We build assembly fixtures for a large appliance manufacturer, which reopens our prices every year. The fixtures need a small pneumatic cylinder that clamps, ejects or stops parts. It is a single-acting, short-stroke type: air pushes the rod out, and the rod must go back by itself when the valve vents. Fitters mount the cylinders side by side in any attitude, in dry but slightly dusty halls. The control must know where the piston is.

We take 10,000 a year. The works cost should be €11 or less in the first year, with room to fall by 3% a year.

| Need | Target or limit |
|---|---|
| Bore and stroke | 12 mm, 5 mm |
| Compressed air | 1.5 to 10 bar; full unloaded stroke at 1.5 bar |
| Push at 6 bar, rod fully out | 59 N, before seal friction |
| Moved load | 3 kg, pushed or lifted, at 250 mm/s; no hard metal stop at either end |
| Load across the rod's tip, while pushing | 10 N |
| Return | rod alone, air vented, any attitude |
| Temperature | -20 to +80 °C |
| Room, rod in | 28 mm wide, 29 mm high, 44 mm long |
| Mass | 65 g at most |
| Air connection | M5 fitting, from above |
| Mounting | two M3 cap screws from the front, 16 mm apart, 8 mm below the rod's axis; axis 12 mm above the machine's base |
| Position sensing | two of our magnetic switches for round slots: 3.7 mm round bottom, 3 mm mouth, slid in from an end and reached from above |

# The design

**A small budget of force**

The bore settles the push. Its area is 113.1 mm², so 6 bar gives 67.9 N and 10 bar gives 113 N. The brief wants 59 N with the rod out, which leaves at most 8.9 N for whatever brings the rod back. That return force must still beat the seals at -20 °C, when they are stiffest. Most of the inside follows from this conflict.

The other loads are 3 kg at 250 mm/s, which is ½ × 3 × 0.25² = 0.094 J at each end, and 10 N across the tip.

**Getting the rod back**

A coil spring round the rod, in front of the piston, uses room that the stroke needs anyway. I choose 0.7 mm stainless wire, 8.7 mm outside, with 4.5 active coils. The rate is Gd⁴/8D³n = 70,000 × 0.24 / (8 × 512 × 4.5) = 0.91 N/mm. Fitted 4.4 mm short of its free length, it gives 4.0 N with the rod in and 8.6 N with it out. The push is then 67.9 − 8.6 = 59.3 N.

I would like more than 4 N. More preload breaks the push target almost at once. A softer spring of 6.5 coils would allow it, but with its end coils and one wire of allowance it is solid at 9.5 × 0.7 = 6.65 mm, exactly its length at full stroke. The chosen one is solid at 5.25 mm or less.

So the seals must run lightly. An O-ring on the piston has to be squeezed hard enough to seal at 1.5 bar, and keeps that drag when the air is gone. A polyurethane cup seal needs only a light lip, because pressure spreads it. Its edge is 12.3 mm free in the 12 mm bore. I estimate 0.9 N of drag for lip and rod wiper together, greased, and up to 3.4 N at -20 °C. That has to be measured.

**Carrying a side load in a short body**

With the rod out, the tip is 14 mm ahead of the middle of a 4 mm bush. The bush alone would have to hold 10 N at that lever over its own length, with 40 N at its front edge and 30 N at its rear one. I add a slit acetal guide ring on the piston, 12.6 mm behind the bush at full stroke. The bush then carries 10 × 26.6 / 12.6 = 21 N, or 0.9 MPa on 6 × 4 mm, and the ring 11 N. A bought polymer bush is enough for that.

The ring has 0.06 mm of play on its diameter. The metal flanges are 11.6 mm across, 0.2 mm from the bore, so they stay clear.

**A piston that opens**

The switches need a magnet. A solid ring magnet can't be slipped between two flanges of one piece, so the piston is split. The rear part carries the magnet on a hub, and the seal on a seat open to the rear. The front disc closes the magnet in. The guide ring spans the magnet on a 1 mm land of each part, so the magnet costs no length. It has 0.15 mm of end play, and the nut never loads it.

Both parts are turned from aluminium 6061-T6, and slide onto a 3.47 mm stub of the rod against its shoulder. A washer and an M3 nut clamp them. At 0.4 N·m the preload is 0.4 / (0.2 × 0.003) = 667 N, or 160 MPa in the rod's 2.3 mm thread relief. An O-ring in the piston's front recess stops air along the stub. The rod is stainless 303, ground to 5.96 mm, with two flats so that a 5 mm spanner holds it against the nut.

**Soft ends, with air behind them**

Each end has a moulded polyurethane buffer with eight curved pads, and the gaps between them let air through. The rear one snaps into an undercut at the bore's floor, and the piston's washer lands on it. The front one is pressed on the disc's collar and meets the bearing cap. The spring sits inside its rim and holds it down.

I estimate that the rear buffer gives 0.7 mm, and 1 mm when hot; there is 1.4 mm behind the rod's end. The front one gives about 0.9 mm at 10 bar, and up to 1.4 mm when hot. The spring has 6.65 − 5.25 = 1.4 mm before it could be solid, so nothing is left over there.

**One section does the outside**

I compare an extruded block with a body milled from bar. Each switch slot is wider below than at its mouth, and would need an undercutting pass along all 35.5 mm. The extrusion brings both slots, the flat for the fitting and the base in one section, and 10,000 a year pays for its die. With the cost aim, that settles it. Aluminium 6063-T6 also settles the mass: the body is about 41 g, and the same shape in steel would weigh nearly three times that and break the limit alone.

The section is 24 × 26 mm. The slots lean outward by 17.5°, so their mouths are about 12 mm apart; upright, they would leave the fitting only 9.7 mm. The middle 8 mm is flat for the M5 port. The bore is blind, so the rear needs no second cover or seal. A 1.5 mm duct leads from the port into the bore, 1.65 mm behind the sealing edge, so the lip doesn't reach it when the rear buffer gives way. At 250 mm/s the piston displaces 28,300 mm³/s, which is 16 m/s in that duct.

**Closing the front**

A screwed cap needs a thread in both pieces, and pilots besides to keep the bush in line. I use a plain turned cap of 6061-T6 in a 13.6 mm mouth, held by a stamped spring-steel ring. The cap touches the mouth on a flange and on a rear pilot, either side of the bush's middle, so a side load doesn't rock it. I estimate a peak of 530 N from the front buffer. The groove's ledge is 0.25 mm deep over 320° of ring, so it bears 530 / 9.7 = 55 MPa.

Wiper and bush go into the cap from the rear, and the bush shuts the wiper in. An O-ring seals the flange. The spring chamber breathes through a cross hole, a waist round the cap and a 2 mm vent. The mouth runs on past the vent, so the seal touches no hole edge on its way in.

**Putting it together**

The rear buffer goes in first, on a mandrel. Seal, O-ring, magnet and guide ring go on the piston. Disc, piston, washer and nut go on the rod, with thread lock, and the front buffer goes over the rod's tip. This group is greased and pushed in, then come the spring, the finished cap and the ring, closed in a cone. Every cylinder is cycled at 1.5 bar and leak-tested at 10 bar.

The ring has no plier holes, so a worn cylinder is replaced whole. It has no cable of its own: the user adds a fitting, a hose, a 3/2 valve and the switches. Bush, guide ring, magnet, O-rings, washer and nut are bought.

**Check against the brief**

- Bore and stroke: met, 12 and 5 mm. The elastic stops let the rod go slightly further under pressure.
- Full stroke at 1.5 bar: to be tested cold. The push is 17.0 N, against 8.6 N of spring and 3.4 N of cold drag. The air also presses on the lip, which adds about 0.3 × 0.15 × π × 12 × 1.4 = 2.4 N at a friction of 0.3.
- Air at 10 bar: leaks are to be tested on every cylinder. The 1.8 mm wall behind the rod's end sees only 0.75 × 1 × (3.5 / 1.8)² = 3 MPa.
- Push: met at nominal size only, 59.3 N at full stroke. A spring 4% too strong would miss it, so its drawing must limit the load to 8.8 N at 6.65 mm.
- 3 kg at 250 mm/s: to be tested. At 6 bar the seals drag with about 0.9 + 0.3 × 0.6 × π × 12 × 1.4 = 10.4 N. So 59.3 N of push less 29.4 N of weight and that drag leaves 19.5 N, which reaches that speed after 0.094 J / 19.5 N = 4.8 mm, nearly the whole stroke. The front buffer at 80 °C and 10 bar is a weak spot: the spring could go solid, a hard metal stop. The spring must get a longer pocket before release, from the length still unused. A load clamped to the rod would also pull on the nut there, with about 530 − 104 = 430 N, which is less than its preload. At a thread factor of 0.3 instead of 0.2 that is only 444 N, so it must be measured with the thread lock.
- Side load: met, 21 N on the bush and 11 N on the guide ring. The bush's 0.9 MPa compares with about 7 MPa for plain nylon bearings.
- Return: to be tested. At -20 °C, 4.0 N against 3.4 N is a thin margin. If it fails, 4.5 mm of unused length can take a softer spring.
- Temperature: to be tested, for those two reasons.
- Room: met, 24 × 26 × 39.5 mm with the rod in.
- Mass: met, 56 g.
- Air connection, mounting and switch slots: met as given, with M5 on top, M3 holes 16 mm apart and 8 mm below the axis, the axis 12 mm up, and slots of 3.7 mm with a 3 mm mouth. The switching signal is to be tested, also side by side: a neighbour's magnet is 20 mm from a slot, its own 11 mm.
- Cost: not costed, so neither the €11 nor the 3% a year is shown. Pieces, tools and assembly must be priced at 10,000 a year. The extrusion, the blind bore, the stamped ring, the moulded polyurethane pieces and the bought small parts serve it.

The vent is open, so dust can reach the spring chamber. That isn't settled: the vent needs a filter, which isn't in the model yet, unless the buyer finds his dust harmless there.

design.py (build123d, millimetres) builds the pieces and their assembly, and ends with product, the parts list, where each made piece names the folder of its shop programs. Its other words: bodies: what moves as one, the first standing still; joins: how the copies of a body hold; joints: a tree, each at 0 in the pose drawn; flexible: thin and springy; stops: copies that meet at the end of a range; springs: their two ends; order: each copy with the way it comes from, and how far; show: about six seconds of the product at work; stands: false if it is held, hung or bolted down; mounted: what a wall, door or bench holds; yearly: how many are made in a year; spec: the ratings, loads, sizes and flows of such a product; drives: what moves each axis; tools: tool points with their payload; tolerances: datums, sizes and fits that matter, by piece.

FILE: design.py
"""Single-acting short-stroke pneumatic cylinder, 12 mm bore, 5 mm stroke, with a piston magnet.

Each piece lies along its own Z, with +Z toward the rod's tip. A "depth" runs from the body's front face inward.
"""
import math

from build123d import *


BORE = 12
STROKE = 5
CHAMFER = 0.3  # lead-in of inner bores and ends
LEAD = 0.2  # a side, where a seal or a close fit goes on
EDGE_BREAK = 0.1
SQUEEZE = 0.2  # of both O-rings' cords

# Body: an extruded section
WIDTH = 24
AXIS_HEIGHT = 12
ROOF_HEIGHT = 14  # above the axis
ROOF_FLAT = 8
ROOF_RADIUS = 25
LENGTH = 35.5
FOOT_RADIUS = 0.3
EDGE_RADIUS = 0.15

# Two slots for round-slot (C-slot) proximity switches
SLOT_X = 6.35
SLOT_Y = 9.2
SLOT_LEAN = 17.5
SLOT_D = 3.7
SLOT_LEDGE = 1
SLOT_MOUTH = 3

# Mounting holes for ISO 4762 M3 screws
MOUNT_PITCH = 16
MOUNT_DROP = 8
MOUNT_D = 3.4
COUNTERBORE_D = 6
COUNTERBORE_DEPTH = 3.4

# Supply port, M5 x 0.8 6H for a fitting with a sealing ring, and the spring chamber's vent
PORT_INSET = 6  # each from its end face
PORT_D = 5
PORT_PITCH = 0.8
PORT_THREAD = 5.7
PORT_DRILLED = 7  # with a flat floor
DUCT_D = 1.5
DUCT_OFFSET = 1  # toward the rear: 1.6 behind the sealing edge, which is more than the rear buffer gives
VENT_D = 2

# The bore and its mouth. The mouth runs on past the vent, so that the seal's lip crosses no edge on its way in.
MOUTH_D = 13.6
MOUTH_LEAD = 0.2
LEAD_ANGLE = 30
BORE_LEAD = 0.3
REAR_WALL = 3.5
NUT_POCKET_D = 7
NUT_POCKET_DEPTH = 1.7  # leaves 1.4 behind the rod's end
RING_DEPTH = 1.6
RING_GROOVE_D = 14.1
GROOVE_WIDTH = 0.95  # of the ring's groove and of the undercut
UNDERCUT_D = 12.6  # at the floor: the boring head runs out in it, and the rear buffer snaps into it

# Retaining ring
RING_THICK = 0.8
RING_BORE = 11.6  # free; it closes by the preload in its groove
RING_PRELOAD = 0.15  # on the diameter, against the groove's floor
RING_GAP = 40  # degrees, at the inner edge
RING_SLANT = 40  # of each end, from the radius

# Bearing cap: it sits in the mouth on its flange and on a pilot, one at each side of the bush
BOSS_D = 10.1
BOSS_ROOT_D = 10.4
BOSS_CHAMFER = 0.2
OPENING_D = 7.5
OPENING_DEPTH = 1.9
CAP_PLAY = 0.04  # on the diameter
CAP_END_PLAY = 0.15  # lets the ring spring home
CAP_FLANGE = 2.5
CAP_PILOT = 2
CAP_CORD = 0.8  # O-ring 12 x 0.8
CAP_GROOVE_WIDTH = 1.1
WAIST_D = 12  # an air way all round, under the vent
BREATHER_D = 1.5  # from the spring's pocket to the waist
WIPER_SEAT_D = 8  # open to the rear, until the bush shuts it
WIPER_SEAT_LENGTH = 1.1
SPRING_POCKET_D = 9.3

# Rod bush: a polymer plain bearing 6 x 9 x 4 for an H7 seat. The spring holds it against its shoulder, hot or cold.
BUSH_D = 9
BUSH_LENGTH = 4
BUSH_PRESS = 0.08  # its outside is drawn as sold, its bore as it is once pressed in

# Rod wiper
WIPER_TIP_DEPTH = 0.8
WIPER_TIP_D = 6.6
WIPER_LIP_BORE = 5.8  # free; it grips the rod with about 0.8 N in all
WIPER_HEEL = 0.9  # shorter than its seat, so that it has room to bulge
WIPER_HEEL_BORE = 6.6
WIPER_ROOT_D = 7.4
WIPER_GRIP = 0.15  # on the diameter, in its seat

# Piston rod
ROD_D = 6
ROD_PLAY = 0.04  # in the bush
ROD_OUT = 4
FLATS = 5  # for a 5 mm spanner
FLATS_LENGTH = 2.6
TIP_CHAMFER = 0.25
STUB_D = 3.5
STUB_PLAY = 0.03
THREAD_D = 3  # M3
THREAD_PITCH = 0.5
THREAD_OUT = 0.5  # past the nut
THREAD_OVERLAP = 0.2  # the thread reaches into the piston
RELIEF_D = 2.3
RELIEF_WIDTH = 1.1
NUT_FLATS = 5.5  # ISO 4032 M3
NUT_HEIGHT = 2.4
WASHER_D = 10  # it keeps the seal on its seat, and lands on the rear buffer
WASHER_BORE = 3.2
WASHER_THICK = 0.8

# Piston, piston disc and ring magnet
MAGNET_D = 9.5
MAGNET_BORE = 7
MAGNET_LENGTH = 3
MAGNET_CHAMFER = 0.15
MAGNET_PLAY = 0.15  # in bore and length, so that the nut never loads it
FLANGE_D = 11.6  # backs seal and buffer to within 0.2 of the bore, and the guide ring keeps it off
FLANGE = 0.8
SEAL_SEAT_D = 8
SEAL_SEAT_LENGTH = 2.6
COLLAR_D = 7
COLLAR = 2
PISTON_CORD = 1  # O-ring 3.5 x 1
RECESS_DEPTH = 1.3

# Guide ring 10 x 12 x 5, the rod's second bearing: it spans the magnet, on a land of the piston and one of the disc
GUIDE_BORE = 10
GUIDE_LENGTH = 5
GUIDE_PLAY = 0.06  # on the diameter, in the bore
GUIDE_CHAMFER = 0.2  # at both ends of its bore: it clears the tool's radius at the root of each land
GUIDE_SLIT = 1  # takes up its growth when hot
GUIDE_SLANT = 20

# Piston seal: a cup seal. Its lip presses on the bore with about 2 N in all, and air presses it harder.
SEAL_LENGTH = 2.4
SEAL_GRIP = 0.2  # on the diameter, on its seat
SEAL_HEEL_D = 11.5
SEAL_HEEL = 0.7
SEAL_ROOT_D = 9.4
SEAL_RIM_D = 9
LIP_D = 12.3  # the sealing edge, free
LIP_LENGTH = 1.4  # from the heel to that edge
LIP_ROOT = 0.45
LIP_NOSE = 0.25  # beyond the edge: it leads the lip in, and ends at the mould's parting
LIP_END_D = 11.9
LIP_TIP = 0.25

# Both buffers lie on metal, and take 3 kg at 250 mm/s. Air passes between their pads.
# The rear one (430 N/mm or more) gives 0.7 mm, 1 mm when hot; the piston's (330 N/mm or more) 0.9 mm at 10 bar, 1.4 mm when hot.
PAD_COUNT = 8
PAD_HEIGHT = 0.4
PAD_GAP = 0.6
PAD_MARGIN = 0.1
BUFFER_DRAFT = 0.15  # on the diameter, over the height
BUFFER_HEIGHT = 2.5
BUFFER_D = 11.4
BUFFER_BORE = 9.1
BUFFER_WEB = 0.6  # under the spring
BUFFER_GRIP = 0.15  # on the diameter, on the disc's collar
REAR_BUFFER_HEIGHT = 2.6
REAR_BUFFER_D = 10.8
REAR_BUFFER_BORE = 7.2
REAR_BUFFER_RIM = 0.8

# Return spring: 0.91 N/mm, 4 N retracted and 8.6 N at full stroke. Lip and wiper, greased, drag with 0.9 N, and up to 3.4 N at -20 C.
SPRING_WIRE = 0.7
SPRING_D = 8.7
SPRING_COILS = 4.5
SPRING_PRELOAD = 4.4  # mm

# Lengths of piston and disc
HUB_LENGTH = MAGNET_LENGTH + MAGNET_PLAY
GUIDE_LAND = (GUIDE_LENGTH - MAGNET_LENGTH) / 2
PISTON_LENGTH = HUB_LENGTH + GUIDE_LAND + FLANGE + SEAL_SEAT_LENGTH
DISC_LENGTH = COLLAR + FLANGE + GUIDE_LAND

# Depths, with the rod retracted
FLOOR_DEPTH = LENGTH - REAR_WALL
PORT_DEPTH = LENGTH - PORT_INSET
DUCT_DEPTH = PORT_DEPTH + DUCT_OFFSET
NUT_DEPTH = FLOOR_DEPTH - REAR_BUFFER_HEIGHT
WASHER_DEPTH = NUT_DEPTH - WASHER_THICK
SEAL_DEPTH = WASHER_DEPTH - SEAL_SEAT_LENGTH
PISTON_DEPTH = WASHER_DEPTH - PISTON_LENGTH
SHOULDER_DEPTH = PISTON_DEPTH - DISC_LENGTH
BUFFER_DEPTH = SHOULDER_DEPTH + COLLAR
CAP_LENGTH = BUFFER_DEPTH - BUFFER_HEIGHT - STROKE
STEP_DEPTH = CAP_LENGTH + CAP_END_PLAY
BOSS_LENGTH = RING_DEPTH + RING_THICK
CAP_GROOVE_DEPTH = BOSS_LENGTH + CAP_FLANGE / 2
WAIST_DEPTH = BOSS_LENGTH + CAP_FLANGE
PILOT_DEPTH = CAP_LENGTH - CAP_PILOT
BUSH_DEPTH = OPENING_DEPTH + WIPER_SEAT_LENGTH
SPRING_DEPTH = BUSH_DEPTH + BUSH_LENGTH
BREATHER_DEPTH = (SPRING_DEPTH + PILOT_DEPTH) / 2
SPRING_FITTED = BUFFER_DEPTH - BUFFER_WEB - SPRING_DEPTH
SPRING_FREE = SPRING_FITTED + SPRING_PRELOAD

# Sizes that follow from the above
RING_D = RING_GROOVE_D + RING_PRELOAD
CAP_D = MOUTH_D - CAP_PLAY
CAP_GROOVE_D = MOUTH_D - 2 * CAP_CORD * (1 - SQUEEZE)
RECESS_D = STUB_D + 2 * PISTON_CORD * (1 - SQUEEZE)
HUB_D = MAGNET_BORE - MAGNET_PLAY
SEAL_BORE = SEAL_SEAT_D - SEAL_GRIP
LIP_END = SEAL_HEEL + LIP_LENGTH + LIP_NOSE
WIPER_D = WIPER_SEAT_D + WIPER_GRIP
WIPER_LENGTH = OPENING_DEPTH + WIPER_HEEL - WIPER_TIP_DEPTH
STUB_FIT_D = STUB_D - STUB_PLAY
SHANK_D = ROD_D - ROD_PLAY
SHANK_LENGTH = ROD_OUT + SHOULDER_DEPTH
THREAD_START = ROD_OUT + WASHER_DEPTH - THREAD_OVERLAP
ROD_LENGTH = ROD_OUT + NUT_DEPTH + NUT_HEIGHT + THREAD_OUT
THREAD_LENGTH = ROD_LENGTH - THREAD_START
PORT_CORE_D = PORT_D - PORT_PITCH
MOUNT_HOLES = [(side * MOUNT_PITCH / 2, -MOUNT_DROP) for side in (-1, 1)]

BELOW = (Align.CENTER, Align.CENTER, Align.MAX)
ABOVE = (Align.CENTER, Align.CENTER, Align.MIN)


def half_section(*corners):
    """The half section of a round piece, from corners given as (diameter, z)."""
    with BuildSketch(Plane.XZ) as section:
        with BuildLine():
            Polyline(*[(d / 2, z) for d, z in corners], close=True)
        make_face()
    return section.sketch


def lead_length(step):
    """How long a lead-in is that narrows by step a side."""
    return step / math.tan(math.radians(LEAD_ANGLE))


def slot_section():
    """One sensor slot, upright: a round bottom, two ledges and a narrower mouth."""
    r, mouth = SLOT_D / 2, SLOT_MOUTH / 2
    with BuildSketch() as slot:
        with BuildLine():
            ThreePointArc((-r, 0), (0, -r), (r, 0))
            Polyline((r, 0), (r, SLOT_LEDGE), (mouth, SLOT_LEDGE), (mouth, ROOF_HEIGHT),
                     (-mouth, ROOF_HEIGHT), (-mouth, SLOT_LEDGE), (-r, SLOT_LEDGE), (-r, 0))
        make_face()
        fillet(slot.vertices().group_by(Axis.Y)[-2], EDGE_RADIUS)
    return slot.sketch


def body_section():
    """The extruded section: a block with an arched roof and two leaning sensor slots."""
    arch_centre = ROOF_HEIGHT - math.sqrt(ROOF_RADIUS**2 - (ROOF_FLAT / 2) ** 2)
    slot = slot_section()
    with BuildSketch() as section:
        with Locations((0, -AXIS_HEIGHT)):
            Rectangle(WIDTH, AXIS_HEIGHT + ROOF_HEIGHT, align=(Align.CENTER, Align.MIN))
        with Locations((0, arch_centre)):
            Circle(ROOF_RADIUS, mode=Mode.INTERSECT)
        with Locations(*[Location((side * SLOT_X, SLOT_Y), -side * SLOT_LEAN) for side in (-1, 1)]):
            add(slot, mode=Mode.SUBTRACT)
        levels = section.vertices().group_by(Axis.Y)
        fillet([corner for level in levels[-4:-1] for corner in level], EDGE_RADIUS)  # where the arch meets sides and slots
        fillet(section.vertices().group_by(Axis.Y)[0], FOOT_RADIUS)
    return section.sketch


def on_rib(depth):
    """The middle of the rib's top face, at a depth."""
    return Plane((0, ROOF_HEIGHT, -depth), x_dir=(1, 0, 0), z_dir=(0, 1, 0))


def make_body():
    groove_end = RING_DEPTH + GROOVE_WIDTH
    bore_end = FLOOR_DEPTH - GROOVE_WIDTH
    pocket_floor = FLOOR_DEPTH + NUT_POCKET_DEPTH
    bore = half_section(
        (0, 0), (MOUTH_D + 2 * MOUTH_LEAD, 0), (MOUTH_D, -lead_length(MOUTH_LEAD)),
        (MOUTH_D, -RING_DEPTH), (RING_GROOVE_D, -RING_DEPTH), (RING_GROOVE_D, -groove_end), (MOUTH_D, -groove_end),
        (MOUTH_D, -STEP_DEPTH), (BORE + 2 * BORE_LEAD, -STEP_DEPTH), (BORE, -STEP_DEPTH - lead_length(BORE_LEAD)),
        (BORE, -bore_end), (UNDERCUT_D, -bore_end), (UNDERCUT_D, -FLOOR_DEPTH),
        (NUT_POCKET_D, -FLOOR_DEPTH), (NUT_POCKET_D, -pocket_floor), (0, -pocket_floor))
    section = body_section()
    with BuildPart() as body:
        extrude(section, amount=-LENGTH)
        revolve(bore, Axis.Z, mode=Mode.SUBTRACT)
        with Locations(*MOUNT_HOLES):
            CounterBoreHole(MOUNT_D / 2, COUNTERBORE_D / 2, COUNTERBORE_DEPTH, LENGTH)
        with Locations(on_rib(PORT_DEPTH)):
            CounterBoreHole(PORT_CORE_D / 2, PORT_D / 2, PORT_THREAD, PORT_DRILLED)
        with Locations(on_rib(DUCT_DEPTH)):
            Hole(DUCT_D / 2, ROOF_HEIGHT)
        with Locations(on_rib(PORT_INSET)):
            Hole(VENT_D / 2, ROOF_HEIGHT)
    return body.part


def make_bearing_cap():
    """The inside steps down toward the front: wiper, bush and spring all go in from the rear."""
    outside = half_section(
        (0, 0), (BOSS_D - 2 * BOSS_CHAMFER, 0), (BOSS_D, -BOSS_CHAMFER), (BOSS_ROOT_D, -BOSS_LENGTH),
        (CAP_D, -BOSS_LENGTH), (CAP_D, -WAIST_DEPTH), (WAIST_D, -WAIST_DEPTH), (WAIST_D, -PILOT_DEPTH), (CAP_D, -PILOT_DEPTH),
        (CAP_D, -CAP_LENGTH + lead_length(LEAD)), (CAP_D - 2 * LEAD, -CAP_LENGTH), (0, -CAP_LENGTH))
    inside = half_section(
        (0, 0), (OPENING_D, 0), (OPENING_D, -OPENING_DEPTH), (WIPER_SEAT_D, -OPENING_DEPTH),
        (WIPER_SEAT_D, -BUSH_DEPTH + CHAMFER), (WIPER_SEAT_D + CHAMFER, -BUSH_DEPTH), (BUSH_D, -BUSH_DEPTH),
        (BUSH_D, -SPRING_DEPTH + CHAMFER), (SPRING_POCKET_D, -SPRING_DEPTH),
        (SPRING_POCKET_D, -CAP_LENGTH + EDGE_BREAK), (SPRING_POCKET_D + 2 * EDGE_BREAK, -CAP_LENGTH), (0, -CAP_LENGTH))
    with BuildPart() as cap:
        revolve(outside, Axis.Z)
        revolve(inside, Axis.Z, mode=Mode.SUBTRACT)
        with BuildSketch(Plane.XY.offset(-CAP_GROOVE_DEPTH)):  # the O-ring's groove
            Circle(MOUTH_D / 2)
            Circle(CAP_GROOVE_D / 2, mode=Mode.SUBTRACT)
        extrude(amount=CAP_GROOVE_WIDTH / 2, both=True, mode=Mode.SUBTRACT)
        with Locations(Plane((0, WAIST_D / 2, -BREATHER_DEPTH), z_dir=(0, 1, 0))):
            Hole(BREATHER_D / 2, WAIST_D / 2)
    return cap.part


def ring_gap():
    """The corners of the ring's slanted gap, reaching past both its edges."""
    width = (RING_D - RING_BORE) / 2
    corners = []
    for side, reaches in ((-1, (-width / 2, 2 * width)), (1, (2 * width, -width / 2))):
        angle = 90 + side * RING_GAP / 2
        tip = Vector(RING_BORE / 2, 0).rotate(Axis.Z, angle)
        corners += [tip + Vector(reach, 0).rotate(Axis.Z, angle + RING_SLANT) for reach in reaches]
    return [(corner.X, corner.Y) for corner in corners]


def make_retaining_ring():
    with BuildPart() as ring:
        with BuildSketch():
            Circle(RING_D / 2)
            Circle(RING_BORE / 2, mode=Mode.SUBTRACT)
            Polygon(*ring_gap(), align=None, mode=Mode.SUBTRACT)
        extrude(amount=RING_THICK)
    return ring.part


def make_piston_rod():
    stub_end = THREAD_START - RELIEF_WIDTH
    outline = half_section(
        (0, 0), (SHANK_D - 2 * TIP_CHAMFER, 0), (SHANK_D, -TIP_CHAMFER), (SHANK_D, -SHANK_LENGTH),
        (STUB_FIT_D, -SHANK_LENGTH), (STUB_FIT_D, -stub_end + lead_length((STUB_FIT_D - THREAD_D) / 2)), (THREAD_D, -stub_end),
        (RELIEF_D, -stub_end), (RELIEF_D, -THREAD_START), (THREAD_D, -THREAD_START),
        (THREAD_D, -ROD_LENGTH + CHAMFER), (THREAD_D - 2 * CHAMFER, -ROD_LENGTH), (0, -ROD_LENGTH))
    with BuildPart() as rod:
        revolve(outline, Axis.Z)
        with BuildSketch():  # the spanner flats
            Circle(ROD_D)
            Rectangle(2 * ROD_D, FLATS, mode=Mode.SUBTRACT)
        extrude(amount=-FLATS_LENGTH, mode=Mode.SUBTRACT)
    return rod.part


def make_piston():
    """From the front: the magnet's hub with the O-ring's recess, the guide ring's land, the flange, the seal's open seat."""
    land_end = HUB_LENGTH + GUIDE_LAND
    flange_end = land_end + FLANGE
    outside = half_section(
        (0, 0), (HUB_D - 2 * CHAMFER, 0), (HUB_D, -CHAMFER), (HUB_D, -HUB_LENGTH),
        (GUIDE_BORE - 2 * CHAMFER, -HUB_LENGTH), (GUIDE_BORE, -HUB_LENGTH - CHAMFER), (GUIDE_BORE, -land_end),
        (FLANGE_D, -land_end), (FLANGE_D, -flange_end + EDGE_BREAK), (FLANGE_D - 2 * EDGE_BREAK, -flange_end), (SEAL_SEAT_D, -flange_end),
        (SEAL_SEAT_D, -PISTON_LENGTH + lead_length(LEAD)), (SEAL_SEAT_D - 2 * LEAD, -PISTON_LENGTH), (0, -PISTON_LENGTH))
    with BuildPart() as piston:
        revolve(outside, Axis.Z)
        CounterBoreHole(STUB_D / 2, RECESS_D / 2, RECESS_DEPTH, PISTON_LENGTH)
        chamfer(piston.edges().group_by(Axis.Z)[-1].sort_by(SortBy.RADIUS)[0], EDGE_BREAK)
    return piston.part


def make_piston_disc():
    """The collar meets the rod's shoulder, and centres buffer and spring; the flange backs the buffer; the land carries the guide ring."""
    flange_end = COLLAR + FLANGE
    outside = half_section(
        (0, 0), (COLLAR_D - 2 * CHAMFER, 0), (COLLAR_D, -CHAMFER), (COLLAR_D, -COLLAR),
        (FLANGE_D - 2 * EDGE_BREAK, -COLLAR), (FLANGE_D, -COLLAR - EDGE_BREAK), (FLANGE_D, -flange_end), (GUIDE_BORE, -flange_end),
        (GUIDE_BORE, -DISC_LENGTH + CHAMFER), (GUIDE_BORE - 2 * CHAMFER, -DISC_LENGTH), (0, -DISC_LENGTH))
    with BuildPart() as disc:
        revolve(outside, Axis.Z)
        CounterSinkHole(STUB_D / 2, STUB_D / 2 + CHAMFER, DISC_LENGTH, 90)
    return disc.part


def make_piston_seal():
    """The lip faces the pressure. z = 0 is the heel, which lies wholly on the piston's flange."""
    outline = half_section(
        (SEAL_BORE + 2 * LEAD, 0), (SEAL_HEEL_D, 0), (SEAL_HEEL_D, -SEAL_HEEL), (LIP_D, -SEAL_HEEL - LIP_LENGTH),
        (LIP_END_D, -LIP_END), (LIP_END_D - 2 * LIP_TIP, -LIP_END), (SEAL_HEEL_D - 2 * LIP_ROOT, -SEAL_HEEL),
        (SEAL_ROOT_D, -SEAL_HEEL), (SEAL_RIM_D, -SEAL_LENGTH), (SEAL_BORE, -SEAL_LENGTH), (SEAL_BORE, -lead_length(LEAD)))
    with BuildPart() as seal:
        revolve(outline, Axis.Z)
    return seal.part


def cushion_pads(inner, outer, z):
    """A ring of curved pads on a rim between two diameters, with air gaps between them."""
    radius, width = (outer + inner) / 4, (outer - inner) / 2 - 2 * PAD_MARGIN
    arc = 360 / PAD_COUNT - math.degrees((width + PAD_GAP) / radius)
    with BuildSketch(Plane.XY.offset(z)) as pads:
        with PolarLocations(0, PAD_COUNT):
            SlotArc(Edge.make_circle(radius, start_angle=-arc / 2, end_angle=arc / 2), width)
    return pads.sketch


def make_piston_buffer():
    """The spring sits inside its rim, and holds its web on the disc. z = 0 lies on the disc's flange."""
    top, hole = BUFFER_HEIGHT - PAD_HEIGHT, COLLAR_D - BUFFER_GRIP
    inner, outer = BUFFER_BORE + BUFFER_DRAFT, BUFFER_D - BUFFER_DRAFT
    outline = half_section(
        (hole + 2 * LEAD, 0), (BUFFER_D, 0), (outer, top), (inner, top), (BUFFER_BORE, BUFFER_WEB), (hole, BUFFER_WEB), (hole, lead_length(LEAD)))
    pads = cushion_pads(inner, outer, top)
    with BuildPart() as buffer:
        revolve(outline, Axis.Z)
        extrude(pads, amount=PAD_HEIGHT)
    return buffer.part


def make_rear_buffer():
    """It stands round the nut, and its rim snaps into the bore's undercut. z = 0 lies on the floor of the bore."""
    top = REAR_BUFFER_HEIGHT - PAD_HEIGHT
    inner, outer = REAR_BUFFER_BORE + BUFFER_DRAFT, REAR_BUFFER_D - BUFFER_DRAFT
    outline = half_section(
        (REAR_BUFFER_BORE, 0), (UNDERCUT_D - 2 * CHAMFER, 0), (UNDERCUT_D, lead_length(CHAMFER)),
        (UNDERCUT_D, REAR_BUFFER_RIM), (REAR_BUFFER_D, REAR_BUFFER_RIM), (outer, top), (inner, top))
    pads = cushion_pads(inner, outer, top)
    with BuildPart() as buffer:
        revolve(outline, Axis.Z)
        extrude(pads, amount=PAD_HEIGHT)
    return buffer.part


def make_rod_wiper():
    """z = 0 is the back of its heel, where a mandrel pushes it in."""
    outline = half_section(
        (WIPER_HEEL_BORE, 0), (WIPER_D, 0), (WIPER_D, WIPER_HEEL - lead_length(LEAD)), (WIPER_D - 2 * LEAD, WIPER_HEEL), (WIPER_ROOT_D, WIPER_HEEL),
        (WIPER_TIP_D, WIPER_LENGTH), (WIPER_LIP_BORE, WIPER_LENGTH))
    with BuildPart() as wiper:
        revolve(outline, Axis.Z)
    return wiper.part


def make_return_spring():
    """The room that the coils take, at their fitted length."""
    with BuildPart() as spring:
        with BuildSketch():
            Circle(SPRING_D / 2)
            Circle(SPRING_D / 2 - SPRING_WIRE, mode=Mode.SUBTRACT)
        extrude(amount=SPRING_FITTED)
    return spring.part


def make_rod_bush():
    with BuildPart() as bush:
        Cylinder((BUSH_D + BUSH_PRESS) / 2, BUSH_LENGTH, align=BELOW)
        Hole(ROD_D / 2)
        chamfer(bush.edges().group_by(Axis.Z)[-1].sort_by(SortBy.RADIUS)[-1], LEAD)
        chamfer(bush.edges().filter_by(GeomType.CIRCLE).group_by(SortBy.RADIUS)[0], EDGE_BREAK)
    return bush.part


def make_guide_ring():
    with BuildPart() as ring:
        Cylinder((BORE - GUIDE_PLAY) / 2, GUIDE_LENGTH)
        Hole(GUIDE_BORE / 2)
        chamfer(ring.edges().filter_by(GeomType.CIRCLE).group_by(SortBy.RADIUS)[-1], CHAMFER)
        chamfer(ring.edges().filter_by(GeomType.CIRCLE).group_by(SortBy.RADIUS)[0], GUIDE_CHAMFER)
        with Locations((BORE / 2, 0, 0)):
            Box(BORE / 2, GUIDE_SLIT, 2 * GUIDE_LENGTH, rotation=(GUIDE_SLANT, 0, 0), mode=Mode.SUBTRACT)
    return ring.part


def make_ring_magnet():
    with BuildPart() as magnet:
        Cylinder(MAGNET_D / 2, MAGNET_LENGTH, align=ABOVE)
        Hole(MAGNET_BORE / 2)
        chamfer(magnet.edges().filter_by(GeomType.CIRCLE), MAGNET_CHAMFER)
    return magnet.part


def make_piston_washer():
    with BuildPart() as washer:
        Cylinder(WASHER_D / 2, WASHER_THICK, align=ABOVE)
        Hole(WASHER_BORE / 2)
    return washer.part


def make_piston_nut():
    wide = NUT_FLATS + 2 * lead_length(NUT_HEIGHT / 2)
    crown = half_section((0, 0), (NUT_FLATS, 0), (wide, NUT_HEIGHT / 2), (NUT_FLATS, NUT_HEIGHT), (0, NUT_HEIGHT))
    with BuildPart() as nut:
        with BuildSketch():
            RegularPolygon(NUT_FLATS / 2, 6, major_radius=False)
            Circle(THREAD_D / 2, mode=Mode.SUBTRACT)
        extrude(amount=NUT_HEIGHT)
        revolve(crown, Axis.Z, mode=Mode.INTERSECT)
    return nut.part


def make_piston_o_ring():
    with BuildPart() as ring:
        Torus((STUB_D + PISTON_CORD) / 2, PISTON_CORD / 2)
    return ring.part


def make_cap_o_ring():
    with BuildPart() as ring:
        Torus((BORE + CAP_CORD) / 2, CAP_CORD / 2)
    return ring.part


def on_axis(depth):
    return [0, depth, AXIS_HEIGHT]


def at(depth):
    """Places a piece on the cylinder's axis, its +Z toward the rod's tip."""
    return Location(on_axis(depth), (90, 0, 0))


if __name__ == "__main__":
    assembly = Compound(children=[
        at(0) * make_body(),  # Body-1
        at(0) * make_bearing_cap(),  # Bearing cap-1
        at(BOSS_LENGTH) * make_retaining_ring(),  # Retaining ring-1
        at(CAP_GROOVE_DEPTH) * make_cap_o_ring(),  # Cap O-ring-1
        at(OPENING_DEPTH + WIPER_HEEL) * make_rod_wiper(),  # Rod wiper-1
        at(BUSH_DEPTH) * make_rod_bush(),  # Rod bush-1
        at(SPRING_DEPTH + SPRING_FITTED) * make_return_spring(),  # Return spring-1
        at(FLOOR_DEPTH) * make_rear_buffer(),  # Rear buffer-1
        at(-ROD_OUT) * make_piston_rod(),  # Piston rod-1
        at(SHOULDER_DEPTH) * make_piston_disc(),  # Piston disc-1
        at(BUFFER_DEPTH) * make_piston_buffer(),  # Piston buffer-1
        at(PISTON_DEPTH + HUB_LENGTH) * make_ring_magnet(),  # Ring magnet-1
        at(PISTON_DEPTH + HUB_LENGTH / 2) * make_guide_ring(),  # Guide ring-1
        at(PISTON_DEPTH + RECESS_DEPTH / 2) * make_piston_o_ring(),  # Piston O-ring-1
        at(PISTON_DEPTH) * make_piston(),  # Piston-1
        at(SEAL_DEPTH) * make_piston_seal(),  # Piston seal-1
        at(NUT_DEPTH) * make_piston_washer(),  # Piston washer-1
        at(NUT_DEPTH + NUT_HEIGHT) * make_piston_nut(),  # Piston nut, thread lock-1
    ])

FRONT = [0, -1, 0]
REAR = [0, 1, 0]
NUT = "Piston nut, thread lock-1"

# Supply: compressed air at 1.5 to 10 bar, from the user's 3/2 valve to the M5 port. Venting the port retracts the rod.
# The cylinder has no cable or board; the user's switches slide into the two slots and read the ring magnet.
product = {
    "name": "Single-acting short-stroke pneumatic cylinder, 12 mm bore, 5 mm stroke",
    "yearly": 10000,
    "pieces": {
        "Body": {"folder": "body", "material": "aluminium 6063-T6", "finish": "anodised aluminium"},
        "Bearing cap": {"folder": "bearing_cap", "material": "aluminium 6061-T6", "finish": "anodised aluminium"},
        "Retaining ring": {"folder": "retaining_ring", "material": "spring steel", "finish": "blackened steel", "flexible": True},
        "Piston rod": {"folder": "piston_rod", "material": "stainless steel 303", "finish": "stainless steel",
                       "threads": [{"male": True, "d": THREAD_D, "pitch": THREAD_PITCH, "from": [0, 0, -THREAD_START], "to": [0, 0, -ROD_LENGTH]}]},
        "Piston": {"folder": "piston", "material": "aluminium 6061-T6", "finish": "aluminium"},
        "Piston disc": {"folder": "piston_disc", "material": "aluminium 6061-T6", "finish": "aluminium"},
        "Piston seal": {"folder": "piston_seal", "material": "TPU", "finish": "black rubber"},
        "Piston buffer": {"folder": "piston_buffer", "material": "TPU", "finish": "black rubber"},
        "Rear buffer": {"folder": "rear_buffer", "material": "TPU", "finish": "black rubber"},
        "Rod wiper": {"folder": "rod_wiper", "material": "TPU", "finish": "black rubber"},
        "Return spring": {"folder": "return_spring", "material": "stainless steel 304", "finish": "stainless steel"},  # spring-hard wire, ASTM A313
        "Rod bush": {"bought": "polymer plain bearing 6 x 9 x 4", "material": "PA6-GF30", "finish": "dark grey plastic", "grams": 0.2},
        "Guide ring": {"bought": f"slit piston guide ring 10 x 12 x 5, bore edges chamfered {GUIDE_CHAMFER}", "material": "acetal (POM)", "finish": "white plastic", "grams": 0.23},
        "Ring magnet": {"bought": "NdFeB ring magnet 9.5 x 7 x 3, N35H, axially magnetised", "material": "NdFeB", "finish": "nickel", "grams": 0.72},
        "Piston O-ring": {"bought": "ORING 3.5x1", "material": "rubber NBR"},
        "Cap O-ring": {"bought": "ORING 12x0.8", "material": "rubber NBR"},
        "Piston washer": {"bought": "large plain washer 3.2 x 10 x 0.8, A2", "material": "stainless steel 304", "finish": "stainless steel", "grams": 0.45},
        "Piston nut, thread lock": {"bought": "ISO4032 M3", "material": "stainless steel 304", "finish": "stainless steel"},
    },
    # The spring is seated at both ends and moves with neither body alone; it is listed with the housing
    "bodies": {
        "housing": ["Body-1", "Bearing cap-1", "Retaining ring-1", "Cap O-ring-1", "Rod wiper-1", "Rod bush-1", "Return spring-1", "Rear buffer-1"],
        "rod": ["Piston rod-1", "Piston disc-1", "Piston buffer-1", "Ring magnet-1", "Guide ring-1", "Piston O-ring-1", "Piston-1", "Piston seal-1",
                "Piston washer-1", NUT],
    },
    "joins": [
        ["Retaining ring-1", "Body-1", "snap"],
        ["Rod bush-1", "Bearing cap-1", "press"],
        ["Rod wiper-1", "Bearing cap-1", "press"],
        ["Rear buffer-1", "Body-1", "snap"],
        ["Piston buffer-1", "Piston disc-1", "press"],
    ],
    # The round rod has no key: it slides under power, and spins freely against its seals' friction.
    "joints": [{"name": "stroke", "type": "turn-slide", "on": "housing", "moves": "rod", "at": on_axis(BUSH_DEPTH + BUSH_LENGTH / 2), "axis": FRONT,
                "range": {"slide": [0, STROKE]}}],
    "stops": [
        {"joint": "stroke.slide", "at": 0, "between": ["Piston washer-1", "Rear buffer-1"]},
        {"joint": "stroke.slide", "at": STROKE, "between": ["Piston buffer-1", "Bearing cap-1"]},
    ],
    "springs": [{"copy": "Return spring-1", "from": ["housing", on_axis(SPRING_DEPTH)], "to": ["rod", on_axis(SPRING_DEPTH + SPRING_FITTED)]}],
    # Forces: 113 mm2 at 6 bar and at 10 bar, less the spring's 8.6 N, before the friction of the greased seals.
    "drives": [{"joint": "stroke.slide", "by": ["Body-1", "Piston-1"], "rated": 59, "peak": 104, "speed": 250}],
    "tools": [{"on": "Piston rod-1", "at": on_axis(-ROD_OUT), "payload_kg": 3}],
    "order": [
        {"put": ["Body-1"]},
        {"put": ["Rear buffer-1"], "from": FRONT, "travel": 35},  # on a mandrel, down to the floor
        {"group": "piston", "steps": [
            {"put": ["Piston-1"]},
            {"put": ["Piston seal-1"], "from": REAR, "travel": 6},  # heel first, pushed by its rim onto the open seat
            {"put": ["Piston O-ring-1"], "from": FRONT, "travel": 5},
            {"put": ["Ring magnet-1"], "from": FRONT, "travel": 6},
            {"put": ["Guide ring-1"], "from": FRONT, "travel": 8},
        ]},
        {"group": "rod", "steps": [
            {"put": ["Piston rod-1"]},
            {"put": ["Piston disc-1"], "from": REAR, "travel": 18},
            {"put": ["@piston"], "from": REAR, "travel": 15},
            {"put": ["Piston washer-1"], "from": REAR, "travel": 6},
            {"put": [NUT], "from": REAR, "travel": 6},  # 0.4 N m with thread lock, the rod held by its flats
            {"put": ["Piston buffer-1"], "from": FRONT, "travel": 30},  # it passes the rod freely, and grips the collar
        ]},
        # Bore, seal, guide ring, wiper and O-rings are greased; the grease is no piece
        {"put": ["@rod"], "from": FRONT, "travel": 35},  # the lip is clear of groove and vent, and closes in the lead-in behind them
        {"put": ["Return spring-1"], "from": FRONT, "travel": 27},
        {"group": "cap", "steps": [
            {"put": ["Bearing cap-1"]},
            {"put": ["Rod wiper-1"], "from": REAR, "travel": 13},  # on a mandrel, tip first, up to the shoulder
            {"put": ["Rod bush-1"], "from": REAR, "travel": 12},
            {"put": ["Cap O-ring-1"], "from": FRONT, "travel": 6},
        ]},
        {"put": ["@cap"], "from": FRONT, "travel": 20},  # over a thimble on the flats, then held down against the spring
        # Once the ring is in, each cylinder is tested for its stroke at 1.5 bar, for leaks at 10 bar, and for its return.
        {"put": ["Retaining ring-1"], "from": FRONT, "travel": 10},  # closed in a cone; it opens in its groove
    ],
    "show": [
        {"move": {"stroke.slide": STROKE}, "seconds": 0.6},
        {"move": {"stroke.slide": STROKE}, "seconds": 0.6},
        {"move": {"stroke.slide": 0}, "seconds": 0.8},
        {"move": {"stroke.turn": 90}, "seconds": 1},
        {"move": {"stroke.slide": STROKE}, "seconds": 0.6},
        {"move": {"stroke.slide": STROKE}, "seconds": 0.6},
        {"move": {"stroke.slide": 0}, "seconds": 0.8},
        {"move": {"stroke.turn": 0}, "seconds": 1},
    ],
    # Sizes hold after anodising. The cap has 0.04 to 0.09 of play; the ring's ledge is 0.23 or more, its preload 0.06 or more.
    "tolerances": {
        "Body": {"general": "ISO 2768-mK", "datums": [[WIDTH / 2 - 1, 0, 0], [BORE / 2, 0, -LENGTH / 2], [0, -AXIS_HEIGHT, -LENGTH / 2]],
                 "features": [{"at": [0, 0, -LENGTH / 2], "d": BORE, "size": "H8", "ra": 0.4},
                              {"at": [MOUTH_D / 2, 0, -SPRING_DEPTH], "size": "H8", "position": 0.02, "ra": 0.8},
                              {"at": [RING_GROOVE_D / 2, 0, -RING_DEPTH - GROOVE_WIDTH / 2], "size": "H10", "position": 0.05},
                              {"at": [(MOUTH_D + RING_GROOVE_D) / 4, 0, -RING_DEPTH], "place": 0.03},
                              {"at": [(MOUTH_D + RING_GROOVE_D) / 4, 0, -RING_DEPTH - GROOVE_WIDTH], "place": 0.05},
                              {"at": [MOUTH_D / 2 - LEAD, 0, -STEP_DEPTH], "place": 0.03},
                              {"at": [UNDERCUT_D / 2, 0, -FLOOR_DEPTH + GROOVE_WIDTH / 2], "size": "H11"},
                              {"at": [WASHER_D / 2, 0, -FLOOR_DEPTH], "place": 0.05},
                              {"at": [1, 0, -FLOOR_DEPTH - NUT_POCKET_DEPTH], "place": 0.1}]},
        "Bearing cap": {"general": "ISO 2768-mK", "datums": [[BORE / 2, 0, -BOSS_LENGTH], [CAP_D / 2, 0, -PILOT_DEPTH - CAP_PILOT / 2]],
                        "features": [{"at": [CAP_D / 2, 0, -PILOT_DEPTH - CAP_PILOT / 2], "size": "h7"},
                                     {"at": [CAP_D / 2, 0, -BOSS_LENGTH - CHAMFER], "size": "h7", "position": 0.02},
                                     {"at": [CAP_D / 2, 0, -WAIST_DEPTH + CHAMFER], "size": "h7"},
                                     {"at": [CAP_GROOVE_D / 2, 0, -CAP_GROOVE_DEPTH], "size": "h9"},
                                     {"at": [BUSH_D / 2, 0, -BUSH_DEPTH - BUSH_LENGTH / 2], "size": "H7", "position": 0.02},
                                     {"at": [WIPER_SEAT_D / 2, 0, -OPENING_DEPTH - WIPER_HEEL / 2], "size": "H9"},
                                     {"at": [(WIPER_SEAT_D + CHAMFER + BUSH_D) / 4, 0, -BUSH_DEPTH], "place": 0.05},
                                     {"at": [BORE / 2, 0, -CAP_LENGTH], "place": 0.04}]},
        "Retaining ring": {"general": "ISO 2768-mK", "features": [{"at": [0, -RING_D / 2, RING_THICK / 2], "size": [-0.02, 0.08]}]},
        "Piston rod": {"general": "ISO 2768-mK", "datums": [[SHANK_D / 2 - CHAMFER, 0, -SHANK_LENGTH], [SHANK_D / 2, 0, -SHANK_LENGTH / 2]],
                       "features": [{"at": [SHANK_D / 2, 0, -SHANK_LENGTH / 2], "size": "h7", "ra": 0.4},
                                    {"at": [STUB_FIT_D / 2, 0, -SHANK_LENGTH - DISC_LENGTH], "size": "h8", "position": 0.02},
                                    {"at": [CHAMFER, 0, -ROD_LENGTH], "place": 0.1}]},
        "Piston": {"general": "ISO 2768-mK", "datums": [[(RECESS_D + HUB_D) / 4, 0, 0], [STUB_D / 2, 0, -PISTON_LENGTH / 2]],
                   "features": [{"at": [STUB_D / 2, 0, -PISTON_LENGTH / 2], "size": "H7"},
                                {"at": [RECESS_D / 2, 0, -RECESS_DEPTH / 2], "size": "H9"},
                                {"at": [HUB_D / 2, 0, -HUB_LENGTH / 2], "size": "h10"},
                                {"at": [GUIDE_BORE / 2, 0, -HUB_LENGTH - GUIDE_LAND / 2], "size": "h8", "position": 0.02},
                                {"at": [FLANGE_D / 2, 0, -HUB_LENGTH - GUIDE_LAND - FLANGE / 2], "size": "h9"},
                                {"at": [SEAL_SEAT_D / 2, 0, -PISTON_LENGTH + SEAL_SEAT_LENGTH / 2], "size": "h9", "position": 0.04, "ra": 0.8},
                                {"at": [(HUB_D + GUIDE_BORE) / 4, 0, -HUB_LENGTH], "place": 0.04},
                                {"at": [(GUIDE_BORE + FLANGE_D) / 4, 0, -HUB_LENGTH - GUIDE_LAND], "place": 0.04},
                                {"at": [(SEAL_SEAT_D + FLANGE_D) / 4, 0, -PISTON_LENGTH + SEAL_SEAT_LENGTH], "place": 0.04},
                                {"at": [(STUB_D + SEAL_SEAT_D) / 4, 0, -PISTON_LENGTH], "place": 0.04}]},
        "Piston disc": {"general": "ISO 2768-mK", "datums": [[COLLAR_D / 2, 0, -DISC_LENGTH], [STUB_D / 2, 0, -DISC_LENGTH / 2]],
                        "features": [{"at": [STUB_D / 2, 0, -DISC_LENGTH / 2], "size": "H7"},
                                     {"at": [COLLAR_D / 2, 0, -COLLAR / 2], "size": "h10"},
                                     {"at": [FLANGE_D / 2, 0, -COLLAR - FLANGE / 2], "size": "h9"},
                                     {"at": [GUIDE_BORE / 2, 0, -DISC_LENGTH + GUIDE_LAND / 2], "size": "h8", "position": 0.02},
                                     {"at": [(GUIDE_BORE + FLANGE_D) / 4, 0, -COLLAR - FLANGE], "place": 0.04},
                                     {"at": [(COLLAR_D + FLANGE_D) / 4, 0, -COLLAR], "place": 0.04}]},
        # The seal's sealing edge and the wiper's scraping edge have the same band as the seal's bore.
        "Piston seal": {"general": "ISO 2768-mK", "features": [{"at": [SEAL_BORE / 2, 0, -SEAL_LENGTH / 2], "size": [-0.07, 0.07]}]},
    },
    "stands": False,
    "mounted": ["Body-1"],  # by the user's two M3 screws, in any position
    "spec": {
        "size": [WIDTH, LENGTH + ROD_OUT, AXIS_HEIGHT + ROOF_HEIGHT],
        "grams": 56,
        "celsius": [-20, 80],
        "mates": [["Body-1", "M5"], ["Body-1", f"holes {MOUNT_PITCH}"]],
        "loads": [{"in": "Body-1", "bar": 10}, {"joint": "stroke.slide", "newtons": 104}],
        "work": [{"drive": "stroke.slide", "by": "fluid", "out": "stroke.slide", "travel": STROKE, "newtons": 59, "rated": 68}],
        "flows": [
            {"of": "air", "bar": 10, "in": [0, PORT_DEPTH, AXIS_HEIGHT + ROOF_HEIGHT - 1], "out": on_axis(FLOOR_DEPTH + NUT_POCKET_DEPTH - 0.3)},
            {"of": "air", "bar": 0, "in": [0, CAP_LENGTH + STROKE / 2, AXIS_HEIGHT + BUFFER_D / 2], "out": [0, PORT_INSET, AXIS_HEIGHT + ROOF_HEIGHT - 1]},
        ],
    },
}
